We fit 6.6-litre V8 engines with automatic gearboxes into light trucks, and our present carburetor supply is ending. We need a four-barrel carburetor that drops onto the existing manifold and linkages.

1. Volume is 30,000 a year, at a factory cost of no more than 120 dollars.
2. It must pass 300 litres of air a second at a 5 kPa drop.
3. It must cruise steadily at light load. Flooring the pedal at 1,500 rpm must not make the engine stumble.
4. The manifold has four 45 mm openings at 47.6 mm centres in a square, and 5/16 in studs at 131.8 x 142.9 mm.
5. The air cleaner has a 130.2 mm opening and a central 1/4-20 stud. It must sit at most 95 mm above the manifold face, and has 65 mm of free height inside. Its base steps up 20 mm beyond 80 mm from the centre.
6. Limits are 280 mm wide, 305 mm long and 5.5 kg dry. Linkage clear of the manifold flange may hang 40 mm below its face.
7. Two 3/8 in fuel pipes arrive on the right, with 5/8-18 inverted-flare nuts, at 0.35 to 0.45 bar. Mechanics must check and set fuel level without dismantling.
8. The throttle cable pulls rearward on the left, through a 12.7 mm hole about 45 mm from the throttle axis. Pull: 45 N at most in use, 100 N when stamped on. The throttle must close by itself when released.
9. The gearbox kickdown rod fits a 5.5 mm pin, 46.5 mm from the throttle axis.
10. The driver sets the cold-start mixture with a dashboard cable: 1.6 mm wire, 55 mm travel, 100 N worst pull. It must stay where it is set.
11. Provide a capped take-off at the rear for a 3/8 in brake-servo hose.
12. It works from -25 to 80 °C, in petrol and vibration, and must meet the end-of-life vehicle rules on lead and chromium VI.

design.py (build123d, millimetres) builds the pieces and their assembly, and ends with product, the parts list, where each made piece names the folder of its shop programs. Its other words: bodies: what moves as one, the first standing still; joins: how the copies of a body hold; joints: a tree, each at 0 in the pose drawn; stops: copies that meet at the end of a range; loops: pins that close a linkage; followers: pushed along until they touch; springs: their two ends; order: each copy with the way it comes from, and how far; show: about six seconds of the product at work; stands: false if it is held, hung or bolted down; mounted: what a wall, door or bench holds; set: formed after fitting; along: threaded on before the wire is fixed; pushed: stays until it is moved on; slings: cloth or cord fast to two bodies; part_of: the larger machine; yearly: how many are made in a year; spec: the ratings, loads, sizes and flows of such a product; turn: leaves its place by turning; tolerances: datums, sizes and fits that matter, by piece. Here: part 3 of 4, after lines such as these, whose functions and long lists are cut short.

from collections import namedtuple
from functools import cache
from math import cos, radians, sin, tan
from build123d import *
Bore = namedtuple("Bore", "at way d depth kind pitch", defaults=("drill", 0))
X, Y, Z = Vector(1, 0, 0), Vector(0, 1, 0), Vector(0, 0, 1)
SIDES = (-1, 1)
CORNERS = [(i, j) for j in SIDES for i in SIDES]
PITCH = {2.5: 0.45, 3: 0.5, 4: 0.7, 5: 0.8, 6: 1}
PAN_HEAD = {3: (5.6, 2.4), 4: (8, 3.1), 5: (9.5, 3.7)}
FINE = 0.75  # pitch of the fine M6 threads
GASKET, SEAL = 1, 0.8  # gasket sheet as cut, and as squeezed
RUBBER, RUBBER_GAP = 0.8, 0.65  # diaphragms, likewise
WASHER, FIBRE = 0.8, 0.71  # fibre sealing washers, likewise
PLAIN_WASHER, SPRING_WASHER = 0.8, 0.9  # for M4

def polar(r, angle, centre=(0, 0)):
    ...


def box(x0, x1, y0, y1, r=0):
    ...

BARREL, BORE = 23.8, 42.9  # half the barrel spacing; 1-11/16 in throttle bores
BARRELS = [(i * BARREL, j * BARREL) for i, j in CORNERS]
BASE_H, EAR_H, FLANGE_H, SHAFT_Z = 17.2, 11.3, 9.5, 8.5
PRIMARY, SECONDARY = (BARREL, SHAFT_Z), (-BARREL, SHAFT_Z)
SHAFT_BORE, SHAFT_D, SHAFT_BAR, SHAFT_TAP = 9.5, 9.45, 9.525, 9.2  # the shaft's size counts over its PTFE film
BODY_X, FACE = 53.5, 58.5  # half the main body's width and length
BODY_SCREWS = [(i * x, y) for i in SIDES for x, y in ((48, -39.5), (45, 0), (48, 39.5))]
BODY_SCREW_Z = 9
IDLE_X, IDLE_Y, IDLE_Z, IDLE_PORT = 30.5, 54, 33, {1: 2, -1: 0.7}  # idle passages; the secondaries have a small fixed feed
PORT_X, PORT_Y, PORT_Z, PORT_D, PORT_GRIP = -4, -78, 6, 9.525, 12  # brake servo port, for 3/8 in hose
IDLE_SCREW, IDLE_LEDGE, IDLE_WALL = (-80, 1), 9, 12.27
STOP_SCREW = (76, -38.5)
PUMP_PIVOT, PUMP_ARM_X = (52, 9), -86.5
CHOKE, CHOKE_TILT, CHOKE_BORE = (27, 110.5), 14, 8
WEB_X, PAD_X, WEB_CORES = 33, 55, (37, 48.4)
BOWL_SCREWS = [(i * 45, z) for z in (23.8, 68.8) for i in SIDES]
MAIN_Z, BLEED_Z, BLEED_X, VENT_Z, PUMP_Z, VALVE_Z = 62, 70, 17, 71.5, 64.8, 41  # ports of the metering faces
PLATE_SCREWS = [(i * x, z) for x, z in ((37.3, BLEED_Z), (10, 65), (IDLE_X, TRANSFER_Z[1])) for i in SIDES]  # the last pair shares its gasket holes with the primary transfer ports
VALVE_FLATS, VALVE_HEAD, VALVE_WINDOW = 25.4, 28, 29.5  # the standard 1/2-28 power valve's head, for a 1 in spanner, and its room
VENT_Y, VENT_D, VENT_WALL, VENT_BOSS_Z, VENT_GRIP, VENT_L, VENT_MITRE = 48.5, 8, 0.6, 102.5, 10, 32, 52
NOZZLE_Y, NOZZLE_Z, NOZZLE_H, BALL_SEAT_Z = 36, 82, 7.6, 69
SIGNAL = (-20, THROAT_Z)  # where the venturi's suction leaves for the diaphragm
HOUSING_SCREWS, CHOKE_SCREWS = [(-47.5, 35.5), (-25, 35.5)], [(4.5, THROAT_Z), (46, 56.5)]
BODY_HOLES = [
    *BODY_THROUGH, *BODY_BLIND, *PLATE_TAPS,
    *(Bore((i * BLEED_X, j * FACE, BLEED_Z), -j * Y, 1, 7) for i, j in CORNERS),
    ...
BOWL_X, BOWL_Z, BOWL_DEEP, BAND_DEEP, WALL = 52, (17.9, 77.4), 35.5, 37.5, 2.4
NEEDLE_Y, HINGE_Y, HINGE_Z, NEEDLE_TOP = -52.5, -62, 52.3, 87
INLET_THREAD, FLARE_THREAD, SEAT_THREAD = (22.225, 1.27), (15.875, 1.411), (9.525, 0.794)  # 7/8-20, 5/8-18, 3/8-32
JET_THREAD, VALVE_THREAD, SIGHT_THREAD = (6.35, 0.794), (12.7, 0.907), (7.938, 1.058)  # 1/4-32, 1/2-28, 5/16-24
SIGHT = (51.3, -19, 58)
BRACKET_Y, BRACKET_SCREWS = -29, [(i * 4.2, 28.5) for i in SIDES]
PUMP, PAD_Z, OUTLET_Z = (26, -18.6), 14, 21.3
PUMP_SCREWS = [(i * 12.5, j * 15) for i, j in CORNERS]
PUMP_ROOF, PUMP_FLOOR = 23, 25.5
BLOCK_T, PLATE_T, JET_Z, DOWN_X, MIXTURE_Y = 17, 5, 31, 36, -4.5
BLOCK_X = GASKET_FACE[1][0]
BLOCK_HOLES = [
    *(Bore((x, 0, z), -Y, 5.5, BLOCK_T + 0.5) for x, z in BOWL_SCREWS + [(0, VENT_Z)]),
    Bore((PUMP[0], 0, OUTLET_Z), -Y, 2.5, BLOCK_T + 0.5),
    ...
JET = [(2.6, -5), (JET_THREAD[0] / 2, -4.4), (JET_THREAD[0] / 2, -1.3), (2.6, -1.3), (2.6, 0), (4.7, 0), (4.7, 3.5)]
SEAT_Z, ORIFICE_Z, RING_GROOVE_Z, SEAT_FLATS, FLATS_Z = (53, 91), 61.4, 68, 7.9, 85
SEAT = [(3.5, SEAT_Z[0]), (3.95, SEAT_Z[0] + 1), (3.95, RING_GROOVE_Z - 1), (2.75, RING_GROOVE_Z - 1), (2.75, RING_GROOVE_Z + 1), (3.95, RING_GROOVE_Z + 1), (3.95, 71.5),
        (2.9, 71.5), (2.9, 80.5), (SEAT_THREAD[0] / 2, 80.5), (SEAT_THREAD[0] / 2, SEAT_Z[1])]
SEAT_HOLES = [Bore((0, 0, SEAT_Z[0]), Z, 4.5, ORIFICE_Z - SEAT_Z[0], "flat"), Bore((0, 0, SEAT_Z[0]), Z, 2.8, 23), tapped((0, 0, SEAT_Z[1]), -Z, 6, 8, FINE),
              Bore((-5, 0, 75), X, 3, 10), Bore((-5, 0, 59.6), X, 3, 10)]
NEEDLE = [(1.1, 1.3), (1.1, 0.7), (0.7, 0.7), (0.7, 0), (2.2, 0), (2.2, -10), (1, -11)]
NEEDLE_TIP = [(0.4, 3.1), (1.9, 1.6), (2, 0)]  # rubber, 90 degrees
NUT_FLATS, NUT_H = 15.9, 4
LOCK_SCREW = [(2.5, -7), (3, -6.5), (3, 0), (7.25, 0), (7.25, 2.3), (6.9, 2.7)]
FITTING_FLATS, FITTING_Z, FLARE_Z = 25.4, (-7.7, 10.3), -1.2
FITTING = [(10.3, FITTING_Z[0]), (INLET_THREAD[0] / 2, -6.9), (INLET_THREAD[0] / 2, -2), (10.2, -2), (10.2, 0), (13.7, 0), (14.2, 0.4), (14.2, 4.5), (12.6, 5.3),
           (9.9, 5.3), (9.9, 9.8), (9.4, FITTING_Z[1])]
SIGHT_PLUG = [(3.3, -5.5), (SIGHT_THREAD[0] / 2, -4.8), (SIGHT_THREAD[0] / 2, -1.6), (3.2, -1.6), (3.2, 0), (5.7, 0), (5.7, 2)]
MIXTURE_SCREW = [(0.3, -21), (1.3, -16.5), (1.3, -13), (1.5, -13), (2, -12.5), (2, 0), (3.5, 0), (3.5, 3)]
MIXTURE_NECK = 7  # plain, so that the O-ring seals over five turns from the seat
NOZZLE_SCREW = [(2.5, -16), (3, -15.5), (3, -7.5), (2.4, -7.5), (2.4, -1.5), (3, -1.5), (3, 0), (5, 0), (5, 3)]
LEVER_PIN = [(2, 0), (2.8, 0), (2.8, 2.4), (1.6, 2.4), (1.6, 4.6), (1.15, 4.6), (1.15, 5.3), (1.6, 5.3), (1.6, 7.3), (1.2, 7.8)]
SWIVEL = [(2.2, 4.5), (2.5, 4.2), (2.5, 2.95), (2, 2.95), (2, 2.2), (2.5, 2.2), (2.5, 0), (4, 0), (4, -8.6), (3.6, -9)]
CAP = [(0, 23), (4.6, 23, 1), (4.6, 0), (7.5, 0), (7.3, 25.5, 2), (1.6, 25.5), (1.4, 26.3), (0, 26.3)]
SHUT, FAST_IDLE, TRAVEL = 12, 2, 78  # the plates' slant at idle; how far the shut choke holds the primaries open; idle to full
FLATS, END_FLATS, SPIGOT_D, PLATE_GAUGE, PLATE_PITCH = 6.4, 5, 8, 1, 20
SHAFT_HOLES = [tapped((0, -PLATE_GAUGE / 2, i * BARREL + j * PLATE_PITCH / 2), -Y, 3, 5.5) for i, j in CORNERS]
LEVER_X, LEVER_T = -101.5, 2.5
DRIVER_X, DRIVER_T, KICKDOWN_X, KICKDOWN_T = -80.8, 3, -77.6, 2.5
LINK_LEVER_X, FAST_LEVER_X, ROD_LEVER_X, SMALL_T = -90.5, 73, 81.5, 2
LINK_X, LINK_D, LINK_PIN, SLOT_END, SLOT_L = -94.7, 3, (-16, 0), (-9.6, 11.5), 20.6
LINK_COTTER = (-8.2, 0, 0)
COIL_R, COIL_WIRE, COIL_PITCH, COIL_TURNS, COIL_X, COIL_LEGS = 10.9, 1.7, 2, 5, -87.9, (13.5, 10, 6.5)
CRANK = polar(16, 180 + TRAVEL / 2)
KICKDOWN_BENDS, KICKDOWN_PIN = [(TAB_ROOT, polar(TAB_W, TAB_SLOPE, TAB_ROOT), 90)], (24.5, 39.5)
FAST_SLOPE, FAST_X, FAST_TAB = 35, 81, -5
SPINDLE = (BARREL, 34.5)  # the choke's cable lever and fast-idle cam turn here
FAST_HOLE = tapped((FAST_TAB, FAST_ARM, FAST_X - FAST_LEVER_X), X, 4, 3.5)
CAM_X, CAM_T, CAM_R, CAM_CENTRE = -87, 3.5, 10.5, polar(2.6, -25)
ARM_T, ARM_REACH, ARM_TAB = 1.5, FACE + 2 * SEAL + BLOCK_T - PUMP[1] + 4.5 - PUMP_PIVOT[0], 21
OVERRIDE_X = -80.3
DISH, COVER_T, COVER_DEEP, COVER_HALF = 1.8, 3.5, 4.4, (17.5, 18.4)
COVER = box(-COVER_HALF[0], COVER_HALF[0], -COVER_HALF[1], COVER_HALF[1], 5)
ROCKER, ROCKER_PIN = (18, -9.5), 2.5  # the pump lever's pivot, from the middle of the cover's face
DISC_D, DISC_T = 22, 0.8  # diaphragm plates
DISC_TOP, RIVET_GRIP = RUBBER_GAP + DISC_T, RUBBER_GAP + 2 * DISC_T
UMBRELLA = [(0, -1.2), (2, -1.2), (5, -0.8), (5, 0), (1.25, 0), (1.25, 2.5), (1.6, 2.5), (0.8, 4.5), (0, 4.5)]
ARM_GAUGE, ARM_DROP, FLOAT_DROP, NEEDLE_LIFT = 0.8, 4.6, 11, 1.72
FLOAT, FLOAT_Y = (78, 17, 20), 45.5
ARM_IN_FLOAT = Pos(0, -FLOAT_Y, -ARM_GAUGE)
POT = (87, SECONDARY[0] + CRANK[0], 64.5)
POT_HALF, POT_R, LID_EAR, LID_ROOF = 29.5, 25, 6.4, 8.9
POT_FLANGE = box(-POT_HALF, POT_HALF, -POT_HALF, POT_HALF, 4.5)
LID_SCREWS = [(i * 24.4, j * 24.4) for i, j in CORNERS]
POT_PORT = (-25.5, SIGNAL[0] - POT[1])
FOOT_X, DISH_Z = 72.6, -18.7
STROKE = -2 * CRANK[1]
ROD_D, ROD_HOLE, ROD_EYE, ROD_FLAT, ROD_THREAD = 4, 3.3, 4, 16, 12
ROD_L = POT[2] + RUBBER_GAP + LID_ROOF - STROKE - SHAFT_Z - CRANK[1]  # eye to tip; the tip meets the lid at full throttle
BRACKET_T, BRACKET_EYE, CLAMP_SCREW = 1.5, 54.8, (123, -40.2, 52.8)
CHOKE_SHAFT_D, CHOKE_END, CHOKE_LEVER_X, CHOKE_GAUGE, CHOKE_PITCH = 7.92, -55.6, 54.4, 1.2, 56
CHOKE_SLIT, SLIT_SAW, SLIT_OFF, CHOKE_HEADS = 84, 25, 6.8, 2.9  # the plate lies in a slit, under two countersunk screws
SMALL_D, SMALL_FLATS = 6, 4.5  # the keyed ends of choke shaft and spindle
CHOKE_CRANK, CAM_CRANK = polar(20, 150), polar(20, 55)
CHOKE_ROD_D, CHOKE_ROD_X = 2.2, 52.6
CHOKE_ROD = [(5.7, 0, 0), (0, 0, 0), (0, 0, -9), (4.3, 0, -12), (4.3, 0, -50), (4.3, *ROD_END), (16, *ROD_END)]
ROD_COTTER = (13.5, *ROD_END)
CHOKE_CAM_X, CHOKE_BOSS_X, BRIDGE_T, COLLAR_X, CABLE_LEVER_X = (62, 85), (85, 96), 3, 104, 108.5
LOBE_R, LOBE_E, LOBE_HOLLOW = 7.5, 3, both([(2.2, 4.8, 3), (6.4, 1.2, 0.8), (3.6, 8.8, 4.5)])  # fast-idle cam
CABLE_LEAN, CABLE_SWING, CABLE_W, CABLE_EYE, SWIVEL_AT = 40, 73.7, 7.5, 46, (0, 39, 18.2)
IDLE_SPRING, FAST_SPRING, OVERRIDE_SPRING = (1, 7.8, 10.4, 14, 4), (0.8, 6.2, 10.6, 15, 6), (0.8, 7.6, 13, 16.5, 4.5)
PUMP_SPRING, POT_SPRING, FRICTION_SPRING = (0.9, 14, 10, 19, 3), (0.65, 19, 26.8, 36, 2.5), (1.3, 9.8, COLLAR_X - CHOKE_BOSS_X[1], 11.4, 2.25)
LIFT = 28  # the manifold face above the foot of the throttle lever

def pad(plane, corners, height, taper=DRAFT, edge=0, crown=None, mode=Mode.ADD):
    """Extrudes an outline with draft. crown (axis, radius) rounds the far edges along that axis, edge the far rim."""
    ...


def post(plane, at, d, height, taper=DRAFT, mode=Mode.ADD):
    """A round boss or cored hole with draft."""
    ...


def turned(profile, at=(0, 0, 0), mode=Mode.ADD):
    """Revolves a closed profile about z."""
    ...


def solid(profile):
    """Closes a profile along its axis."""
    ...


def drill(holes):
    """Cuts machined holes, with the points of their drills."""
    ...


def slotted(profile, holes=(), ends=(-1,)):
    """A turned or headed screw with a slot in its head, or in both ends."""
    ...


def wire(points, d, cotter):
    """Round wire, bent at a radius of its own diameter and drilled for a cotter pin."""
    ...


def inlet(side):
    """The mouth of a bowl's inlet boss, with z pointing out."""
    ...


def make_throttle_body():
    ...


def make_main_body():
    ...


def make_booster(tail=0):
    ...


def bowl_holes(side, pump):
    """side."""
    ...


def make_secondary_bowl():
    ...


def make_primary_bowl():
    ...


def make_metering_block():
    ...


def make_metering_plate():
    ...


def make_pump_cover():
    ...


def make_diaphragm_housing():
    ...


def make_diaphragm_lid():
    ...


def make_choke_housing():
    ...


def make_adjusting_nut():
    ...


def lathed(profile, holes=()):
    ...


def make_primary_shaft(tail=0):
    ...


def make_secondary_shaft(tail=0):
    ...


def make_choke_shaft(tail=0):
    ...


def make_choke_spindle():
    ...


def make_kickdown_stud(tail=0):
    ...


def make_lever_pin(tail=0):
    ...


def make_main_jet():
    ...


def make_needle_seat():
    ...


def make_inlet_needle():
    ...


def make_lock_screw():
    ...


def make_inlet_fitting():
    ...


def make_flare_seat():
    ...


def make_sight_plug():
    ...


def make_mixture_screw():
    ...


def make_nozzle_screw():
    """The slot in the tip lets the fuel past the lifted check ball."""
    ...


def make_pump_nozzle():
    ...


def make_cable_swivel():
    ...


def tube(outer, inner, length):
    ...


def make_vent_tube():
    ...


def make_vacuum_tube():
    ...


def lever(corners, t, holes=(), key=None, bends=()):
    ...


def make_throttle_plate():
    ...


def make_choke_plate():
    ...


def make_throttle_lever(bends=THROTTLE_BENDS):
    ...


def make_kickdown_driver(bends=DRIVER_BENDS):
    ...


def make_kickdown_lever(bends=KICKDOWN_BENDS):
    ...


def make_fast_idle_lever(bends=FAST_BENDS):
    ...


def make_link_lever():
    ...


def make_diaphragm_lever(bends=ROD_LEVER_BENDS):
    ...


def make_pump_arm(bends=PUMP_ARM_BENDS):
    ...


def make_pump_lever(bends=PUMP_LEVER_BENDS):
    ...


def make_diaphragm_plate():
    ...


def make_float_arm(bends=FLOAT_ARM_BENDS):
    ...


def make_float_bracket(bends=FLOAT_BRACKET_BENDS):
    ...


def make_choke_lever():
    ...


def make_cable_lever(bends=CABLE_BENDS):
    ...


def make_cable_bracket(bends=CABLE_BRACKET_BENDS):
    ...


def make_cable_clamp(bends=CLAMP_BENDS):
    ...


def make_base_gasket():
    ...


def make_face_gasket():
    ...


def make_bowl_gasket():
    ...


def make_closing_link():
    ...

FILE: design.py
def make_choke_rod():
    return wire(CHOKE_ROD, CHOKE_ROD_D, ROD_COTTER)

def make_diaphragm_rod():
    """Along z from its eye."""
    with BuildPart() as rod:
        with BuildSketch(Plane.XY.offset(-ROD_EYE)) as blade:
            Rectangle(0.4 * ROD_D, 1.96 * ROD_D)
        extrude(amount=ROD_FLAT)
        with BuildSketch(Plane.XY.offset(ROD_FLAT - ROD_EYE)):
            add(blade.sketch_local)
        with BuildSketch(Plane.XY.offset(ROD_FLAT - ROD_EYE + 1.2 * ROD_D)) as shank:
            Circle(ROD_D / 2)
        loft()
        extrude(shank.sketch, amount=ROD_L + ROD_EYE - ROD_FLAT - 1.2 * ROD_D)
        drill([Bore((-1, 0, 0), X, ROD_HOLE, 2)])
    return rod.part


def make_return_spring():
    """Wound about z; the straight leg bears on the throttle body, the hook sits in the lever."""
    leg, arm, hook = COIL_LEGS
    with BuildPart() as spring:
        with BuildLine() as path:
            Line((COIL_R, leg, 0), (COIL_R, 0, 0))
            coil = Helix(COIL_PITCH, COIL_PITCH * COIL_TURNS, COIL_R, lefthand=True)
            FilletPolyline(coil @ 1, coil @ 1 - Y * arm, coil @ 1 - Y * arm + Z * hook, radius=1.5 * COIL_WIRE)
        with BuildSketch(Plane((COIL_R, leg, 0), z_dir=Y)):
            Circle(COIL_WIRE / 2)
        sweep(path=path.wire())
    return spring.part


def coil(wire, outer, fitted, free, turns):
    return tube(outer, outer - 2 * wire, fitted)


def make_idle_spring():
    return coil(*IDLE_SPRING)


def make_fast_idle_spring():
    return coil(*FAST_SPRING)


def make_override_spring():
    return coil(*OVERRIDE_SPRING)


def make_friction_spring():
    return coil(*FRICTION_SPRING)


def make_pump_spring():
    return coil(*PUMP_SPRING)


def make_secondary_spring():
    return coil(*POT_SPRING)


# ================================================================ mouldings
def make_pump_cam():
    """The ribbed sleeve carries the return spring and spaces the throttle lever."""
    sleeve = LEVER_X + LEVER_T - CAM_X
    with BuildPart() as cam:
        post(Plane.XY, CAM_CENTRE, 2 * CAM_R + 0.02, CAM_T, 0.6)
        post(Plane.XY, (0, 0), 13.6, DRIVER_X - CAM_X, 1)
        post(Plane.XY, (0, 0), 13.6, sleeve, 1)
        for angle in (-85, -25, 35):
            pad(Plane.XY.rotated((0, 0, angle)), box(5, COIL_R - 1.6, -1, 1), sleeve, 1)
        with BuildSketch(Plane.XY.offset(sleeve)):
            Circle(SHAFT_D / 2 + 0.22)
            Rectangle(20, FLATS + 0.44, rotation=SHUT + FAST_IDLE, mode=Mode.INTERSECT)
        extrude(amount=DRIVER_X - CAM_X - sleeve, taper=0.55, mode=Mode.SUBTRACT)
    return cam.part


def make_fast_idle_cam():
    length = CHOKE_CAM_X[1] - CHOKE_CAM_X[0]
    with BuildPart() as cam:
        post(Plane.XY, polar(-LOBE_E, FAST_SLOPE), 2 * LOBE_R + 0.36, length, 0.6)
        pad(Plane((0, 0, 0), x_dir=CAM_CRANK), box(0, 24, -4, 4, 3.5), 3, 1)
        post(Plane.XY, CAM_CRANK, CHOKE_ROD_D + 0.35, 3, 1, Mode.SUBTRACT)
        pad(Plane.XY.rotated((0, 0, FAST_SLOPE + 90)), LOBE_HOLLOW, length, 0.6, mode=Mode.SUBTRACT)
        with BuildSketch():
            Circle(SMALL_D / 2 + 0.24)
            Rectangle(12, SMALL_FLATS + 0.48, rotation=CABLE_LEAN, mode=Mode.INTERSECT)
        extrude(amount=length, taper=0.55, mode=Mode.SUBTRACT)
    return cam.part


def make_float():
    with BuildPart() as body:
        Box(*FLOAT)
        fillet(body.edges(), 6)
        add(ARM_IN_FLOAT * make_float_arm(), mode=Mode.SUBTRACT)
    return body.part


def diaphragm(rim, holes, radius, depth):
    """A flat rim on z = 0, and a dish whose floor lies at z = depth, negative for below it."""
    floor = DISC_D / 2 + 1
    with BuildPart() as skin:
        add(lever(rim, RUBBER, [*holes, (0, 0, 2 * radius)]))
        turned([(2, depth), (floor, depth), (radius - 0.6, 0), (radius, 0), (radius, RUBBER), (radius - 1.1, RUBBER), (floor - 0.5, depth + RUBBER), (2, depth + RUBBER)])
    return skin.part


def make_secondary_diaphragm():
    return diaphragm(POT_FLANGE, [(*at, 4.5) for at in LID_SCREWS] + [(*POT_PORT, 3)], POT_R, DISH_Z)


def make_pump_diaphragm():
    return diaphragm(COVER, [(*at, 3.4) for at in PUMP_SCREWS], 14.8, -DISH)


def make_needle_tip():
    with BuildPart() as tip:
        turned(solid(NEEDLE_TIP))
        add(make_inlet_needle(), mode=Mode.SUBTRACT)
    return tip.part


def make_umbrella_valve():
    with BuildPart() as valve:
        turned(UMBRELLA)
    return valve.part


def make_vacuum_cap():
    with BuildPart() as cap:
        turned(CAP)
    return cap.part


# ================================================================ bought parts
def hexagon(across, height, z=0):
    """Adds a hexagon with chamfered corners."""
    with BuildPart(mode=Mode.PRIVATE) as head:
        with BuildSketch():
            RegularPolygon(across / 2, 6, major_radius=False)
        extrude(amount=height)
        turned(solid([(0.6 * across, 0), (0.6 * across, height - 0.07 * across), (0.48 * across, height)]), mode=Mode.INTERSECT)
    add(Pos(0, 0, z) * head.part)


@cache
def screw(d, length, head, height, shoulder=None):
    """A pan or cheese head screw; shoulder is (diameter, length)."""
    neck = [(d / 2, -shoulder[1]), (shoulder[0] / 2, -shoulder[1]), (shoulder[0] / 2, 0)] if shoulder else [(d / 2, 0)]
    return slotted([(0.39 * d, -length), (d / 2, 0.12 * d - length), *neck, (head / 2, 0), (head / 2, height, 0.4 * height)])


def flange_bolt(length):
    with BuildPart() as bolt:
        turned(solid([(2, -length), (2.5, 0.6 - length), (2.5, 0), (5.9, 0), (5.9, 0.8), (3.9, 1.5)]))
        hexagon(8, 5.4)
        post(Plane.XY.offset(5.4), (0, 0), 6.8, -0.6, 30, Mode.SUBTRACT)
    return bolt.part


def nut(d, across, height, collar=0):
    with BuildPart() as piece:
        hexagon(across, height)
        post(Plane.XY, (0, 0), 0.94 * across, height + collar)
        Hole(d / 2)
    return piece.part


def sealing_washer(outer, inner):
    return Pos(0, 0, (FIBRE - WASHER) / 2) * tube(outer, inner, WASHER)


def e_clip(groove, outer, t):
    with BuildPart() as clip:
        add(tube(outer, groove, t))
        pad(Plane.XY, box(0, outer, -0.4 * groove, 0.4 * groove), t, 0, mode=Mode.SUBTRACT)
    return clip.part


def cotter_pin():
    with BuildPart() as pin:
        Cylinder(0.45, 3.8)
        with Locations(Pos(0, 0, 2.85) * Rot(0, 90, 0)):
            Torus(1, 0.3)
        with Locations((0, 0, -1.8)):
            Box(0.8, 4, 0.45)
    return pin.part

def fuel_filter():
    with BuildPart() as gauze:
        add(tube(10.06, 8.6, 3))
        add(lever(box(-3.4, 3.4, -3.4, 3.4), 0.3, [(i * 1.5, j * 1.5, 2.6) for i, j in CORNERS]))
    return gauze.part

def power_valve():
    with BuildPart() as valve:
        r = VALVE_THREAD[0] / 2
        turned(solid([(4, -23), (4, -14), (r, -13), (r, -5), (5, -5), (5, -0.6), (7.8, -0.6), (7.8, 0), (VALVE_HEAD / 2, 0), (VALVE_HEAD / 2, 5), (11, 5), (10, 9)]))
        Box(VALVE_FLATS, VALVE_FLATS, 50, mode=Mode.INTERSECT)
    return valve.part


# ================================================================ places
def across(x, at, angle=0):
    """On an axis along x through (y, z), turned by angle."""
    return Plane.YZ.offset(x).location * Pos(*at) * Rot(0, 0, angle)


def along(at, way, x_dir=None):
    return Plane(origin=at, x_dir=x_dir, z_dir=way).location


def up(z):
    return Pos(0, 0, z)


REAR = Pos(0, -FACE - SEAL, 0)
BLOCK = Rot(0, 0, 180) * REAR
FRONT = BLOCK * Pos(0, -BLOCK_T - SEAL, 0)
BOWLS = (REAR, FRONT)
NEEDLES = [bowl * Pos(0, NEEDLE_Y) for bowl in BOWLS]
HINGES = [bowl * Pos(0, HINGE_Y, HINGE_Z) * Rot(-FLOAT_DROP, 0, 0) for bowl in BOWLS]
NEEDLE_DOWN = up(HINGE_Z - ARM_DROP + ARM_GAUGE - NEEDLE_LIFT - NEEDLE[-1][1])
INLETS = [REAR * inlet(1).location, FRONT * inlet(-1).location]
SIGHTS = [REAR * along(SIGHT, X), FRONT * along((-SIGHT[0], *SIGHT[1:]), -X)]
SHAFTS = [across(0, PRIMARY, SHUT + FAST_IDLE), across(0, SECONDARY, -SHUT)]
CHOKE_SHAFT, CABLE_LEVER = across(0, CHOKE, CHOKE_TILT), across(CABLE_LEVER_X, SPINDLE, CABLE_LEAN)
FAST = across(FAST_LEVER_X, PRIMARY, FAST_SLOPE)
FAST_SEAT = FAST * along(FAST_HOLE.at, -X)
LINK_EYE, CHOKE_EYE = Pos(LINK_X, *PRIMARY) * Pos(0, *LINK_PIN), Pos(CHOKE_ROD_X, *CHOKE) * Pos(0, *CHOKE_CRANK)
ROD_PIN = Pos(POT[0], *SECONDARY) * Pos(0, *CRANK)
PUMP_FACE = FRONT * Pos(*PUMP, PAD_Z - RUBBER_GAP)
PUMP_PIN = PUMP_FACE * Pos(ROCKER[0], 0, ROCKER[1])
OVERRIDE = Pos(OVERRIDE_X, PUMP_PIVOT[0] + ARM_REACH, PUMP_PIVOT[1] + ARM_TAB - OVERRIDE_SPRING[2])
LID, NOZZLE_SEAT, DOWN = Pos(*POT) * up(RUBBER_GAP), Pos(0, NOZZLE_Y, NOZZLE_Z), Rot(180, 0, 0)
SHAFT_ENDS = [across(FAST_LEVER_X + SMALL_T, PRIMARY), across(ROD_LEVER_X + SMALL_T, SECONDARY)]
LID_SEATS = [LID * Pos(x, y, LID_EAR + BRACKET_T * (x > 0)) for x, y in LID_SCREWS]
HOUSING_SEATS, BRIDGE_SEATS = [across(FOOT_X, at) for at in HOUSING_SCREWS], [across(CHOKE_BOSS_X[0] + BRIDGE_T, at) for at in CHOKE_SCREWS]
SQUEEZE = (GASKET - SEAL) / 2

if __name__ == "__main__":
    booster, vent, face_gasket, plate, disc = make_booster(), make_vent_tube(), make_face_gasket(), make_throttle_plate(), make_diaphragm_plate()
    seat, needle, adjuster, lock, fitting, flare = make_needle_seat(), make_inlet_needle(), make_adjusting_nut(), make_lock_screw(), make_inlet_fitting(), make_flare_seat()
    buoy, float_arm, float_bracket, plug, jet, mixture = make_float(), make_float_arm(), make_float_bracket(), make_sight_plug(), make_main_jet(), make_mixture_screw()
    tip, gauze = make_needle_tip(), fuel_filter()
    m3x6, m3x10, m4x8, m4x25, m4x40, m5x20 = (screw(d, length, *PAN_HEAD[d]) for d, length in ((3, 6), (3, 10), (4, 8), (4, 25), (4, 40), (5, 20)))
    lid_screw, short_bolt, long_bolt, cotter = screw(4, 14, 7, 3.6), flange_bolt(50), flange_bolt(65), cotter_pin()
    assembly = Compound(children=[
        Location() * make_throttle_body(),  # Throttle body-1
        up(BASE_H - SQUEEZE) * make_base_gasket(),  # Base gasket-1
        Location() * make_main_body(),  # Main body-1
        *[Pos(*at, BODY_SCREW_Z) * DOWN * m5x20 for at in BODY_SCREWS],  # Body screw, thread lock
        along((PORT_X, PORT_Y + PORT_GRIP, PORT_Z), -Y) * make_vacuum_tube(),  # Vacuum tube-1
        along((PORT_X, PORT_Y - 0.5, PORT_Z), -Y) * make_vacuum_cap(),  # Vacuum cap-1
        *[Pos(x, y, MAIN_Z) * Rot(0, 0, 180 * (y > 0)) * booster for x, y in BARRELS],  # Booster
        *[Rot(0, 0, angle) * Pos(0, -VENT_Y, VENT_BOSS_Z - VENT_GRIP) * vent for angle in (0, 180)],  # Vent tube
        SHAFTS[0] * make_primary_shaft(),  # Primary shaft-1
        SHAFTS[1] * make_secondary_shaft(),  # Secondary shaft-1
        *[shaft * along((0, -PLATE_GAUGE / 2, i * BARREL), Y, Z) * plate for shaft in SHAFTS for i in SIDES],  # Throttle plate
        *[shaft * along(hole.at, Y) * up(PLATE_GAUGE) * m3x6 for shaft in SHAFTS for hole in SHAFT_HOLES],  # Plate screw, thread lock
        across(LEVER_X, PRIMARY) * make_throttle_lever(),  # Throttle lever-1
        along((COIL_X, *PRIMARY), -X, -Y) * make_return_spring(),  # Return spring-1
        across(CAM_X, PRIMARY) * make_pump_cam(),  # Pump cam-1
        across(DRIVER_X, PRIMARY) * make_kickdown_driver(),  # Kickdown driver-1
        across(KICKDOWN_X, PRIMARY) * make_kickdown_lever(),  # Kickdown lever-1
        across(KICKDOWN_X, PRIMARY) * Pos(*KICKDOWN_PIN) * DOWN * make_kickdown_stud(),  # Kickdown stud-1
        Pos(*IDLE_SCREW, IDLE_LEDGE) * make_idle_spring(),  # Idle spring-1
        Pos(*IDLE_SCREW, IDLE_LEDGE + IDLE_SPRING[2]) * screw(5, 20, 8.5, 3.3),  # Idle screw-1
        FAST * make_fast_idle_lever(),  # Fast idle lever-1
        FAST_SEAT * make_fast_idle_spring(),  # Fast idle spring-1
        FAST_SEAT * up(FAST_SPRING[2]) * Rot(0, 0, 45) * screw(4, 20, 7, 2.6),  # Fast idle screw-1
        across(LINK_LEVER_X, SECONDARY) * make_link_lever(),  # Link lever-1
        LINK_EYE * make_closing_link(),  # Closing link-1
        across(LEVER_X - 0.5, PRIMARY) * Pos(*LINK_PIN) * tube(7, 3.2, 0.5),  # Link washer-1
        *[at * cotter for at in (LINK_EYE * Pos(LINK_COTTER), CHOKE_EYE * Pos(ROD_COTTER))],  # Cotter pin
        across(ROD_LEVER_X, SECONDARY) * make_diaphragm_lever(),  # Diaphragm lever-1
        *[at * tube(9, 4.3, PLAIN_WASHER) for at in SHAFT_ENDS],  # Lever washer
        *[at * up(PLAIN_WASHER) * m4x8 for at in SHAFT_ENDS],  # Lever screw, thread lock
        across(ROD_LEVER_X + SMALL_T, SECONDARY) * Pos(*CRANK) * make_lever_pin(),  # Lever pin-1
        across(ROD_LEVER_X + SMALL_T + LEVER_PIN[5][1], SECONDARY) * Pos(*CRANK) * e_clip(2.3, 6, 0.6),  # Rod clip-1
        Pos(*STOP_SCREW, 1) * DOWN * lathed([(1.15, -10), (1.5, -9.6), (1.5, 0)]),  # Stop screw, thread lock-1
        Pos(*POT) * make_diaphragm_housing(),  # Diaphragm housing-1
        *[at * tube(7.6, 4.1, SPRING_WASHER) for at in LID_SEATS + HOUSING_SEATS + BRIDGE_SEATS],  # Spring washer
        *[at * up(SPRING_WASHER) * m4x25 for at in HOUSING_SEATS],  # Housing screw
        ROD_PIN * make_diaphragm_rod(),  # Diaphragm rod-1
        Pos(*POT) * up(DISH_Z - DISC_T - 2) * nut(4, 7, 2),  # Rod nut-1
        Pos(*POT) * make_secondary_diaphragm(),  # Secondary diaphragm-1
        *[at * up(z) * disc for at in (Pos(*POT) * up(DISH_Z), PUMP_FACE * up(-DISH)) for z in (-DISC_T, RUBBER_GAP)],  # Diaphragm plate
        *[at * nut(4, 7, 3.2, 1.8) for at in (Pos(*POT) * up(DISH_Z + DISC_TOP), OVERRIDE * up(OVERRIDE_SPRING[2] + ARM_T))],  # Lock nut
        Pos(*POT) * up(DISH_Z + DISC_TOP) * make_secondary_spring(),  # Secondary spring-1
        LID * make_diaphragm_lid(),  # Diaphragm lid-1
        *[at * up(SPRING_WASHER) * lid_screw for at in LID_SEATS],  # Lid screw
        LID * up(LID_EAR) * make_cable_bracket(),  # Cable bracket-1
        across(CLAMP_SCREW[0] + BRACKET_T, CLAMP_SCREW[1:]) * make_cable_clamp(),  # Cable clamp-1
        along(CLAMP_SCREW, X) * up(2 * BRACKET_T) * screw(4, 12, *PAN_HEAD[4]),  # Clamp screw-1
        along(CLAMP_SCREW, -X, Y) * lever(box(-3.5, 3.5, -3.5, 3.5), 3.2, [(0, 0, 4)]),  # Square nut-1
        CHOKE_SHAFT * make_choke_shaft(),  # Choke shaft-1
        CHOKE_SHAFT * along((0, -CHOKE_GAUGE / 2, 0), Y, Z) * make_choke_plate(),  # Choke plate-1
        *[CHOKE_SHAFT * along((0, CHOKE_HEADS, i * CHOKE_PITCH / 2), Y) * lathed([(1.25, -6), (1.25, -1.55), (2.8, 0)]) for i in SIDES],  # Choke screw, thread lock
        across(CHOKE_LEVER_X, CHOKE) * make_choke_lever(),  # Choke lever-1
        CHOKE_EYE * make_choke_rod(),  # Choke rod-1
        across(CHOKE_BOSS_X[0], SPINDLE) * make_choke_housing(),  # Choke housing-1
        *[at * up(SPRING_WASHER) * m4x40 for at in BRIDGE_SEATS],  # Bridge screw
        across(0, SPINDLE, CABLE_LEAN) * make_choke_spindle(),  # Choke spindle-1
        across(CHOKE_CAM_X[0], SPINDLE) * make_fast_idle_cam(),  # Fast idle cam-1
        across(CHOKE_BOSS_X[1], SPINDLE) * make_friction_spring(),  # Friction spring-1
        CABLE_LEVER * make_cable_lever(),  # Cable lever-1
        CABLE_LEVER * up(SMALL_T) * nut(6, 10, 3),  # Spindle nut, thread lock-1
        CABLE_LEVER * Pos(SWIVEL_AT) * Rot(0, 0, 90 - CABLE_LEAN) * make_cable_swivel(),  # Cable swivel-1
        CABLE_LEVER * Pos(SWIVEL_AT) * up(SWIVEL[-1][1] - 4) * DOWN * m3x10,  # Swivel screw-1
        across(CHOKE_CAM_X[0] - 0.7, SPINDLE, CABLE_LEAN + 90) * e_clip(4, 9, 0.7),  # Spindle clip-1
        CABLE_LEVER * Pos(SWIVEL_AT) * up(SWIVEL[4][1]) * e_clip(4, 9, 0.7),  # Swivel clip-1
        *[at * along((0, GASKET - SQUEEZE, 0), -Y, X) * face_gasket for at in (REAR, BLOCK)],  # Face gasket
        REAR * make_metering_plate(),  # Metering plate-1
        *[REAR * along((x, -PLATE_T, z), -Y) * screw(3, 12, *PAN_HEAD[3]) for x, z in PLATE_SCREWS],  # Metering screw, thread lock
        BLOCK * make_metering_block(),  # Metering block-1
        *[BLOCK * along((i * BARREL, -BLOCK_T, JET_Z), -Y) * jet for i in SIDES],  # Main jet
        *[BLOCK * along((i * (BLOCK_X + 2), MIXTURE_Y, IDLE_Z), i * X) * mixture for i in SIDES],  # Mixture screw
        *[BLOCK * along((i * (BLOCK_X - 1.75), MIXTURE_Y, IDLE_Z), X) * Torus(2.75, 0.75) for i in SIDES],  # Mixture O-ring
        BLOCK * along((0, 0, VALVE_Z), Y) * sealing_washer(20, 16),  # Valve washer-1
        BLOCK * along((0, FIBRE, VALVE_Z), Y) * power_valve(),  # Power valve-1
        FRONT * along((0, GASKET - SQUEEZE, 0), -Y, X) * make_bowl_gasket(),  # Bowl gasket-1
        REAR * make_secondary_bowl(),  # Secondary bowl-1
        FRONT * make_primary_bowl(),  # Primary bowl-1
        *[bowl * along((x, -BAND_DEEP, z), -Y) * sealing_washer(11, 5.1) for bowl in BOWLS for x, z in BOWL_SCREWS],  # Bowl washer
        *[REAR * along((x, -BAND_DEEP - FIBRE, z), -Y, X) * short_bolt for x, z in BOWL_SCREWS],  # Rear bowl screw
        *[FRONT * along((x, -BAND_DEEP - FIBRE, z), -Y, X) * long_bolt for x, z in BOWL_SCREWS],  # Front bowl screw
        *[bowl * along((0, BRACKET_Y + 1, HINGE_Z), -Y, X) * float_bracket for bowl in BOWLS],  # Float bracket
        *[bowl * along((x, BRACKET_Y + 1, z), Y) * m3x6 for bowl in BOWLS for x, z in BRACKET_SCREWS],  # Bracket screw, thread lock
        *[at * along((-9, 0, 0), X) * Solid.make_cylinder(1.25, 18) for at in HINGES],  # Float pin
        *[at * up(-ARM_DROP) * float_arm for at in HINGES],  # Float arm
        *[at * up(-ARM_DROP) * ARM_IN_FLOAT.inverse() * buoy for at in HINGES],  # Float
        *[at * NEEDLE_DOWN * needle for at in NEEDLES],  # Inlet needle
        *[at * NEEDLE_DOWN * tip for at in NEEDLES],  # Needle tip
        *[at * seat for at in NEEDLES],  # Needle seat
        *[at * Torus(3.5, 0.75) for at in (*(n * up(RING_GROOVE_Z) for n in NEEDLES), across(PAD_X + 0.6, SIGNAL))],  # O-ring
        *[at * up(NEEDLE_TOP) * sealing_washer(16, 9.7) for at in NEEDLES],  # Nut washer
        *[at * up(NEEDLE_TOP + FIBRE + NUT_H / 2) * adjuster for at in NEEDLES],  # Adjusting nut
        *[at * up(NEEDLE_TOP + FIBRE + NUT_H) * sealing_washer(14, 9.7) for at in NEEDLES],  # Lock washer
        *[at * up(NEEDLE_TOP + 2 * FIBRE + NUT_H) * lock for at in NEEDLES],  # Lock screw
        *[at * sealing_washer(27, 22.3) for at in INLETS],  # Inlet washer
        *[at * up(FIBRE) * fitting for at in INLETS],  # Inlet fitting
        *[at * up(FIBRE + FLARE_Z) * flare for at in INLETS],  # Flare seat
        *[at * up(FIBRE + FITTING_Z[0]) * gauze for at in INLETS],  # Fuel filter
        *[at * sealing_washer(11.5, 8) for at in SIGHTS],  # Plug washer
        *[at * up(FIBRE) * plug for at in SIGHTS],  # Sight plug
        FRONT * Pos(*PUMP, PUMP_ROOF) * make_umbrella_valve(),  # Umbrella valve-1
        PUMP_FACE * make_pump_diaphragm(),  # Pump diaphragm-1
        PUMP_FACE * up(DISC_TOP - DISH) * lathed([(2.6, -RIVET_GRIP - 2.4, 3.6), (3.5, -RIVET_GRIP), (2, -RIVET_GRIP), (2, 0), (3.5, 0), (2.6, 2.4, 3.6)]),  # Pump rivet-1
        PUMP_FACE * up(DISC_TOP - DISH) * make_pump_spring(),  # Pump spring-1
        PUMP_FACE * make_pump_cover(),  # Pump cover-1
        *[PUMP_FACE * Pos(*at, -COVER_T) * DOWN * m3x10 for at in PUMP_SCREWS],  # Cover screw, thread lock

        PUMP_PIN * along((0, SMALL_T / 2, 0), -Y, X) * make_pump_lever(),  # Pump lever-1
        PUMP_PIN * along((0, -5, 0), Y) * tube(ROCKER_PIN + 0.06, 1.5, 10),  # Pump pin-1

        across(PUMP_ARM_X, PUMP_PIVOT) * make_pump_arm(),  # Pump arm-1
        across(PUMP_ARM_X, PUMP_PIVOT) * DOWN * screw(4, 8, 8.5, 2.4, (5.5, 2)),  # Pivot screw, thread lock-1
        OVERRIDE * DOWN * screw(4, 20, *PAN_HEAD[4]),  # Override screw-1
        OVERRIDE * make_override_spring(),  # Override spring-1
        Pos(0, NOZZLE_Y, BALL_SEAT_Z + 1.33) * Sphere(2),  # Check ball-1
        *[NOZZLE_SEAT * up(z) * sealing_washer(10, 6.1) for z in (0, FIBRE + NOZZLE_H)],  # Nozzle washer
        NOZZLE_SEAT * up(FIBRE) * make_pump_nozzle(),  # Pump nozzle-1
        NOZZLE_SEAT * up(2 * FIBRE + NOZZLE_H) * make_nozzle_screw(),  # Nozzle screw-1
    ]).move(up(LIFT))


# ================================================================ product
def point(place, *offset):
    """A place, or a point given in it, above the floor."""
    return tuple((up(LIFT) * place * Pos(*offset or (0, 0, 0))).position)


def copies(name, last, first=1):
    return [f"{name}-{n}" for n in range(first, last + 1)]


def one(*names, n=1):
    return [f"{name}-{n}" for name in names]


def put(way, *steps, travel=200):
    """Steps that all come from one way; a list goes in at once."""
    return [{"put": [step] if isinstance(step, str) else step, "from": tuple(way), "travel": travel} for step in steps]


def group(name, first, *steps):
    return {"group": name, "steps": [{"put": [first]}, *steps]}


def thread(d, start, end, pitch=None, male=True):
    return [{"male": male, "d": d, "pitch": pitch or PITCH[d], "from": [0, 0, start], "to": [0, 0, end]}]


def taps(holes):
    return [{"male": False, "d": h.d, "pitch": h.pitch, "from": tuple(h.at), "to": tuple(Vector(h.at) + h.way * h.depth)} for h in holes if h.kind == "tap"]


def hinge(name, place, span, on="frame", axis=X, **more):
    return {"name": name, "type": "hinge", "on": on, "moves": name, "at": point(place), "axis": tuple(axis), "range": span, **more}


def slide(name, place, span, **more):
    return {**hinge(name, place, span, axis=Z, **more), "type": "slide"}


def limits(datums, *features):
    return {"general": "ISO 2768-mK", "datums": datums, "features": features}


def fit(at, d, size, **more):
    return {"at": at, "d": d, "size": size, **more}


def bowl_fittings(n, mouth):
    """Float, needle and sight plug of bowl n, whose mouth faces that way."""
    return [
        group(f"float {n}", f"Float arm-{n}", *put(mouth, f"Float-{n}"), *put(-Z, f"Float bracket-{n}"), *put(X, f"Float pin-{n}")),
        *put(mouth, f"@float {n}", copies("Bracket screw, thread lock", 2 * n, 2 * n - 1)),
        group(f"needle {n}", f"Inlet needle-{n}", *put(Z, f"Needle tip-{n}")), group(f"seat {n}", f"Needle seat-{n}", *put(-Z, f"O-ring-{n}", f"@needle {n}")),
        *put(Z, f"@seat {n}", *one("Nut washer", "Adjusting nut", "Lock washer", "Lock screw", n=n)),
        *put(X, *one("Plug washer", "Sight plug", n=n)),
    ]


def fuel_inlet(n):
    out = Plane(INLETS[n - 1]).z_dir
    return [group(f"inlet {n}", f"Inlet fitting-{n}", *put(out, f"Flare seat-{n}"), *put(-out, f"Fuel filter-{n}")), *put(out, f"Inlet washer-{n}", f"@inlet {n}")]


PASSIVATION = "trivalent passivation"  # thick film, on the castings and on all zinc plate, bought pieces too; a fuel-proof tint gives the gold and the yellow
GOLD, YELLOW = f"#a8a287 zinc, {PASSIVATION}", f"#c2a552 yellow zinc, {PASSIVATION}"
MADE = [  # material, finish, pieces
    ("aluminium A380", "aluminium", ["Throttle body"]),
    ("zinc", GOLD, ["Main body", "Secondary bowl", "Primary bowl", "Metering block", "Metering plate", "Booster", "Pump cover", "Choke housing"]),
    ("zinc", f"#909a96 zinc, {PASSIVATION}", ["Diaphragm housing", "Diaphragm lid"]),
    ("zinc", "zinc", ["Adjusting nut"]),
    ("free-cutting steel 11SMnPb30", YELLOW, ["Inlet fitting"]),
    ("steel C45", "#2f3032 blackened steel, PTFE film", ["Primary shaft", "Secondary shaft"]),
    ("steel C45", "blackened steel", ["Choke shaft"]),
    ("brass C360", "brass", ["Main jet", "Needle seat", "Inlet needle", "Flare seat", "Sight plug", "Mixture screw", "Pump nozzle", "Nozzle screw", "Cable swivel"]),
    ("cold-heading steel C10C", YELLOW, ["Lock screw", "Kickdown stud", "Lever pin", "Choke spindle"]),
    ("steel DC01", YELLOW, ["Throttle plate", "Choke plate", "Kickdown lever", "Fast idle lever", "Link lever", "Diaphragm lever", "Pump arm", "Pump lever",
                            "Diaphragm plate", "Float arm", "Float bracket", "Choke lever", "Cable clamp"]),
    ("structural steel S355", YELLOW, ["Cable lever", "Cable bracket"]),
    ("steel DC01", "blackened steel", ["Kickdown driver"]),
    ("mild steel S235", YELLOW, ["Throttle lever", "Choke rod", "Diaphragm rod"]),
    ("mild steel S235", "zinc steel", ["Closing link", "Vent tube", "Vacuum tube"]),
    ("spring steel", "#24402c paint", ["Return spring"]),
    ("spring steel", "#a8283c paint", ["Override spring"]),
    ("spring steel", YELLOW, ["Fast idle spring"]),
    ("spring steel", "zinc steel", ["Idle spring", "Pump spring", "Secondary spring", "Friction spring"]),
    ("acetal (POM)", "#d8b8b8 plastic", ["Pump cam", "Fast idle cam"]),
    ("foam", "black foam", ["Float"]),  # hard closed-cell nitrile foam
    ("rubber NBR", "black rubber", ["Base gasket", "Face gasket", "Bowl gasket"]),  # nitrile-bound fibre sheet
    ("rubber NBR", "black rubber", ["Secondary diaphragm", "Pump diaphragm", "Umbrella valve"]),  # the diaphragms have a fabric ply
    ("rubber FKM", "black rubber", ["Needle tip"]),
    ("rubber NBR", "#62656e rubber", ["Vacuum cap"]),
]
STANDARD = {
    "Body screw, thread lock": "ISO7045 M5x20", "Plate screw, thread lock": "ISO7045 M3x6", "Bracket screw, thread lock": "ISO7045 M3x6", "Lever screw, thread lock": "ISO7045 M4x8",
    "Housing screw": "ISO7045 M4x25", "Override screw": "ISO7045 M4x20", "Bridge screw": "ISO7045 M4x40", "Clamp screw": "ISO7045 M4x12", "Cover screw, thread lock": "ISO7045 M3x10",
    "Swivel screw": "ISO7045 M3x10", "Metering screw, thread lock": "ISO7045 M3x12", "Choke screw, thread lock": "ISO10642 M2.5x6", "Stop screw, thread lock": "ISO4026 M3x10",
    "Rod nut": "ISO4035 M4", "Lock nut": "ISO10511 M4", "Spindle nut, thread lock": "ISO4035 M6", "Link washer": "ISO7089 M3", "Lever washer": "ISO7089 M4", "Rod clip": "DIN6799 2.3",
    "Spindle clip": "DIN6799 4", "Swivel clip": "DIN6799 4", "Float pin": "ISO2338 2.5x18", "Pump rivet": f"RIVET 4x{RIVET_GRIP}", "Check ball": "BALL 4",
    "O-ring": "ORING 5.5x1.5", "Mixture O-ring": "ORING 4x1.5",
}
SEALS = {"Bowl": "5 x 11", "Nut": "9.7 x 16", "Lock": "9.7 x 14", "Inlet": "22 x 27", "Plug": "8 x 11.5", "Nozzle": "6 x 10", "Valve": "16 x 20"}
THREADS = {
    "Secondary bowl": taps(bowl_holes(1, False)), "Primary bowl": taps(bowl_holes(-1, True)), "Metering block": taps(BLOCK_HOLES), "Main body": taps(BODY_HOLES),
    "Needle seat": thread(SEAT_THREAD[0], SEAT[-2][1], SEAT_Z[1], SEAT_THREAD[1]) + taps(SEAT_HOLES), "Lock screw": thread(6, LOCK_SCREW[0][1], -1.2, FINE),
    "Inlet fitting": thread(INLET_THREAD[0], FITTING_Z[0], FITTING[2][1], INLET_THREAD[1]), "Main jet": thread(JET_THREAD[0], JET[0][1], JET[2][1], JET_THREAD[1]),
    "Sight plug": thread(SIGHT_THREAD[0], SIGHT_PLUG[0][1], SIGHT_PLUG[2][1], SIGHT_THREAD[1]), "Mixture screw": thread(4, MIXTURE_SCREW[3][1], -MIXTURE_NECK),
    "Nozzle screw": thread(6, NOZZLE_SCREW[0][1], NOZZLE_SCREW[2][1], FINE), "Diaphragm rod": thread(ROD_D, ROD_L - ROD_THREAD, ROD_L),
}
PEENED = {"Primary shaft": "Throttle lever", "Secondary shaft": "Link lever", "Choke shaft": "Choke lever", "Kickdown stud": "Kickdown lever", "Lever pin": "Diaphragm lever"}
FULL, OPEN = TRAVEL - FAST_IDLE, 90 - CHOKE_TILT
PLATE_WAYS = [Plane(shaft).y_dir for shaft in SHAFTS]

product = {
    "name": "Four-barrel carburetor",
    "yearly": 30000,
    "part_of": "V8 petrol engine",
    "stands": False,
    "mounted": ["Throttle body-1"],
    "pieces": {
        **{name: {"folder": name.lower().replace(" ", "_"), "material": material, "finish": finish,
                  **({"threads": THREADS[name]} if name in THREADS else {}), **({"set": True} if name in [*PEENED, "Booster"] else {})}
           for material, finish, names in MADE for name in names},
        **{name: {"bought": size} for name, size in STANDARD.items()},
        **{name: {"bought": STANDARD[name], "finish": YELLOW} for name in ("Housing screw", "Clamp screw", "Spindle nut, thread lock")},
        **{f"{name} washer": {"bought": f"fibre sealing washer {size} x {WASHER}", "material": "vulcanised fibre", "finish": "#3a3a3a plastic"} for name, size in SEALS.items()},
        "Rear bowl screw": {"bought": "hexagon flange bolt DIN 6921 M5x50", "material": "steel", "finish": YELLOW, "threads": thread(5, -34, -50)},
        "Front bowl screw": {"bought": "hexagon flange bolt M5x65, head to DIN 6921", "material": "steel", "finish": YELLOW, "threads": thread(5, -49, -65)},
        "Lid screw": {"bought": "fillister head screw M4x14", "material": "steel", "finish": YELLOW, "threads": thread(4, 0, -14)},
        "Idle screw": {"bought": "cheese head screw DIN 84 M5x20", "material": "steel", "finish": "zinc steel", "threads": thread(5, 0, -20)},
        "Fast idle screw": {"bought": "cheese head screw DIN 84 M4x20", "material": "steel", "finish": YELLOW, "threads": thread(4, 0, -20)},
        "Pivot screw, thread lock": {"bought": "shoulder screw DIN 923 M4, shoulder 5.5 x 2", "material": "steel", "finish": "zinc steel", "threads": thread(4, -2, -8)},
        "Spring washer": {"bought": "spring lock washer DIN 127 M4", "material": "spring steel", "finish": YELLOW},
        "Square nut": {"bought": "square nut DIN 557 M4", "material": "steel", "finish": "zinc steel", "threads": thread(4, 0, 3.2, male=False)},
        "Pump pin": {"bought": "spring pin ISO 8752 2.5x10", "material": "spring steel", "finish": "zinc steel"},
        "Cotter pin": {"bought": "split pin ISO 1234 1x6", "material": "steel", "finish": "zinc steel", "set": True},
        "Fuel filter": {"bought": "rimmed gauze filter 10 x 3, 0.15 mesh", "material": "brass", "finish": "brass"},
        "Power valve": {"bought": "power valve 6.5 inHg, 1/2-28, 1 in across flats", "material": "brass", "finish": "brass", "grams": 18, "threads": thread(VALVE_THREAD[0], -5, -13, VALVE_THREAD[1])},
    },
    "bodies": {
        "frame": ["Throttle body-1"],
        "throttle": [*one("Primary shaft", "Throttle lever", "Pump cam", "Kickdown driver", "Fast idle lever", "Fast idle spring", "Fast idle screw", "Lever washer", "Lever screw, thread lock"),
                     *copies("Throttle plate", 2), *copies("Plate screw, thread lock", 4)],
        "secondary": [*one("Secondary shaft", "Link lever", "Diaphragm lever", "Lever pin", "Rod clip"), *one("Lever washer", "Lever screw, thread lock", n=2),
                      *copies("Throttle plate", 4, 3), *copies("Plate screw, thread lock", 8, 5)],
        "link": one("Closing link", "Link washer", "Cotter pin"),
        "rod": [*one("Diaphragm rod", "Rod nut", "Lock nut"), *copies("Diaphragm plate", 2)],
        "kickdown": one("Kickdown lever", "Kickdown stud"),
        "pump arm": [*one("Pump arm", "Override screw", "Override spring"), "Lock nut-2"],  # on a fast stroke the screw slides up to 6 mm through the arm
        "pump lever": one("Pump lever"),
        "pump": ["Pump rivet-1", *copies("Diaphragm plate", 4, 3)],
        "check ball": one("Check ball"),
        "choke": [*one("Choke shaft", "Choke plate", "Choke lever"), *copies("Choke screw, thread lock", 2)],
        "choke rod": ["Choke rod-1", "Cotter pin-2"],
        "cable lever": one("Choke spindle", "Fast idle cam", "Friction spring", "Spindle clip", "Cable lever", "Spindle nut, thread lock",
                           "Cable swivel", "Swivel screw", "Swivel clip"),  # the swivel turns in the lever
        **{f"float {n}": one("Float arm", "Float", n=n) for n in (1, 2)},
        **{f"needle {n}": one("Inlet needle", "Needle tip", n=n) for n in (1, 2)},
    },
    "joins": [
        *([*one(a, b), "stake"] for a, b in PEENED.items()),
        *([copy, "Main body-1", "stake"] for copy in copies("Booster", 4)), *([copy, "Main body-1", "press"] for copy in copies("Vent tube", 2)),
        ["Vacuum tube-1", "Throttle body-1", "press"], ["Vacuum cap-1", "Vacuum tube-1", "press"], ["Pump pin-1", "Pump cover-1", "press"], ["Umbrella valve-1", "Primary bowl-1", "snap"],
        *([*one(name, "Inlet fitting", n=n), "press"] for n in (1, 2) for name in ("Flare seat", "Fuel filter")),
        *([*one(*pair, n=n), "overmould"] for n in (1, 2) for pair in (("Float", "Float arm"), ("Needle tip", "Inlet needle"))),
    ],
    "joints": [  # idle, fast-idle, stop and mixture screws and the float levels stay as they are set
        hinge("choke", CHOKE_SHAFT, [0, OPEN]),
        hinge("choke rod", CHOKE_EYE * Pos(2.5, 0), [-75, 0], on="choke"),
        hinge("cable lever", across(CHOKE_BOSS_X[0], SPINDLE), [-CABLE_SWING, 0], holds_by=["Friction spring-1", "Choke housing-1"]),
        hinge("throttle", SHAFTS[0], [-FAST_IDLE, FULL], after={"choke": OPEN}),  # it opens at any time; only closing below fast idle waits for the choke
        hinge("secondary", SHAFTS[1], [0, TRAVEL], axis=-X, after={"choke": OPEN, "throttle": FULL}),
        hinge("link", LINK_EYE * Pos(-5.5, 0), [-101, 4], on="throttle"),
        {"name": "rod", "type": "turn-slide", "on": "frame", "moves": "rod", "at": point(Pos(*POT), 0, 0, DISH_Z), "axis": tuple(Z), "about": tuple(X),
         "range": {"slide": [0, STROKE], "turn": [-5, 0]}},
        hinge("kickdown", across(KICKDOWN_X, PRIMARY), [-FAST_IDLE, FULL + 1], holds_by="load"),  # the gearbox rod pulls it back
        hinge("pump arm", across(PUMP_ARM_X, PUMP_PIVOT), [-8.5, 0.5]),
        hinge("pump lever", PUMP_PIN, [-12, 0.6], axis=Y),
        slide("pump", PUMP_FACE, [-0.3, 4.5]),
        slide("check ball", NOZZLE_SEAT, [0, 3.1], holds_by="load"),
        *(hinge(f"float {n}", HINGES[n - 1], [0, FLOAT_DROP], axis=Plane(HINGES[n - 1]).x_dir, holds_by="load") for n in (1, 2)),
        *(slide(f"needle {n}", NEEDLES[n - 1] * up(SEAT_Z[0]), [0, NEEDLE_LIFT]) for n in (1, 2)),
    ],
    "stops": [
        {"joint": "throttle", "at": -FAST_IDLE, "between": one("Kickdown driver", "Idle screw")},
        {"joint": "throttle", "at": FULL, "between": one("Kickdown driver", "Throttle body")},
        {"joint": "secondary", "at": 0, "between": one("Diaphragm lever", "Stop screw, thread lock")},
        {"joint": "secondary", "at": TRAVEL, "between": one("Diaphragm rod", "Diaphragm lid")},
        *({"joint": "choke", "at": at, "between": one("Choke plate", "Main body")} for at in (0, OPEN)),
        *({"joint": "cable lever", "at": at, "between": one("Cable lever", "Choke housing")} for at in (0, -CABLE_SWING)),
        *({"joint": f"float {n}", "at": at, "between": one("Float arm", stop, n=n)} for n in (1, 2) for at, stop in ((0, "Float bracket"), (FLOAT_DROP, "Inlet needle"))),
        *({"joint": f"needle {n}", "at": NEEDLE_LIFT, "between": one("Needle tip", "Needle seat", n=n)} for n in (1, 2)),
        {"joint": "check ball", "at": 0, "between": one("Check ball", "Main body")},
        {"joint": "check ball", "at": 3.1, "between": one("Check ball", "Nozzle screw")},
    ],
    "loops": [  # choke rod and closing link are bent to length when the carburetor is adjusted
        {"between": ["choke rod", "cable lever"], "at": point(across(CHOKE_CAM_X[0], SPINDLE), *CAM_CRANK, 1.5), "axis": tuple(X)},
        {"between": ["rod", "secondary"], "at": point(ROD_PIN), "axis": tuple(X)},
        {"between": ["secondary", "link"], "type": "slot", "at": point(across(LINK_LEVER_X, SECONDARY), *SLOT_END, 1), "axis": tuple(X), "along": tuple(Y)},
    ],
    "followers": [
        {"joint": "kickdown", "between": one("Kickdown lever", "Kickdown driver"), "pushed": True},
        {"joint": "pump arm", "between": one("Pump arm", "Pump cam"), "toward": 1},
        {"joint": "pump lever", "between": one("Pump lever", "Override screw"), "toward": 1},
        {"joint": "pump", "between": one("Pump rivet", "Pump lever"), "toward": -1},
        *({"joint": f"needle {n}", "between": one("Inlet needle", "Float arm", n=n), "toward": -1} for n in (1, 2)),
    ],
    "slings": [["Secondary diaphragm-1", "frame", "rod"], ["Pump diaphragm-1", "frame", "pump"]],
    "springs": [
        {"copy": "Return spring-1", "from": ["frame", point(across(COIL_X, PRIMARY), -COIL_R, COIL_LEGS[0])], "to": ["throttle", point(across(LEVER_X - 2, PRIMARY), -COIL_R, -COIL_LEGS[1])]},
        {"copy": "Secondary spring-1", "from": ["frame", point(LID, 0, 0, LID_ROOF)], "to": ["rod", point(LID, 0, 0, LID_ROOF - POT_SPRING[2])]},
        {"copy": "Pump spring-1", "from": ["frame", point(FRONT, *PUMP, PUMP_ROOF)], "to": ["pump", point(FRONT, *PUMP, PUMP_ROOF - PUMP_SPRING[2])]},
    ],
    "order": [
        {"put": ["Throttle body-1"]}, *put(-Y, *one("Vacuum tube", "Vacuum cap")), *put(-Z, "Stop screw, thread lock-1"),
        group("secondary shaft", "Secondary shaft-1", *put(-X, "Link lever-1")), *put(-X, "@secondary shaft"),
        *put(Z, copies("Throttle plate", 4, 3)), *put(PLATE_WAYS[1], copies("Plate screw, thread lock", 8, 5)),
        {"put": ["Closing link-1"], "path": [[0, 10, 0], [-40, 0, 0]]},
        group("kickdown lever", "Kickdown lever-1", *put(-X, "Kickdown stud-1"), {"put": ["Kickdown driver-1"], "path": [[0, -8, -6.5], [0, -40, 0]]}),
        group("primary shaft", "Primary shaft-1", *put(-X, "@kickdown lever", *one("Pump cam", "Return spring", "Throttle lever"))),
        *put(-X, "@primary shaft", "Link washer-1"), *put(Z, "Cotter pin-1", travel=8),
        *put(Z, copies("Throttle plate", 2)), *put(PLATE_WAYS[0], copies("Plate screw, thread lock", 4)), *put(Z, *one("Idle spring", "Idle screw")),
        group("fast idle lever", "Fast idle lever-1", *put(Plane(FAST_SEAT).z_dir, *one("Fast idle spring", "Fast idle screw"))),
        group("diaphragm lever", "Diaphragm lever-1", *put(X, "Lever pin-1")),
        *put(X, "@fast idle lever", "@diaphragm lever", copies("Lever washer", 2), copies("Lever screw, thread lock", 2)),
        group("choke shaft", "Choke shaft-1", *put(X, "Choke lever-1")),
        group("main body", "Main body-1",
              *({"put": copies("Booster", j + 3, j + 2), "path": [[0, -9.4 * j, 0], [0, 0, 90]]} for j in SIDES),
              *put(Z, *one("Check ball", "Nozzle washer", "Pump nozzle"), "Nozzle washer-2", "Nozzle screw-1"),
              {"put": ["Choke rod-1"], "path": [[2, 2.3, 0], [0, 0, -46], [30, 0, 0]]}, *put(X, "@choke shaft"),
              *put(Plane(CHOKE_SHAFT).x_dir, "Choke plate-1"), *put(Plane(CHOKE_SHAFT).y_dir, copies("Choke screw, thread lock", 2)), *put(Z, copies("Vent tube", 2))),
        *put(Z, "Base gasket-1", "@main body"), *put(-Z, copies("Body screw, thread lock", 6)),
        group("choke housing", "Choke housing-1", *put(X, *one("Friction spring", "Choke spindle")), *put(-X, "Fast idle cam-1"), *put(-Plane(CABLE_LEVER).y_dir, "Spindle clip-1", travel=12)),
        group("cable lever", "Cable lever-1", *put(-X, *one("Cable swivel", "Swivel screw")), *put(-Plane(CABLE_LEVER).x_dir, "Swivel clip-1")),
        *put(X, "@choke housing", copies("Spring washer", 8, 7), copies("Bridge screw", 2)), *put(Z, "Cotter pin-2", travel=8),
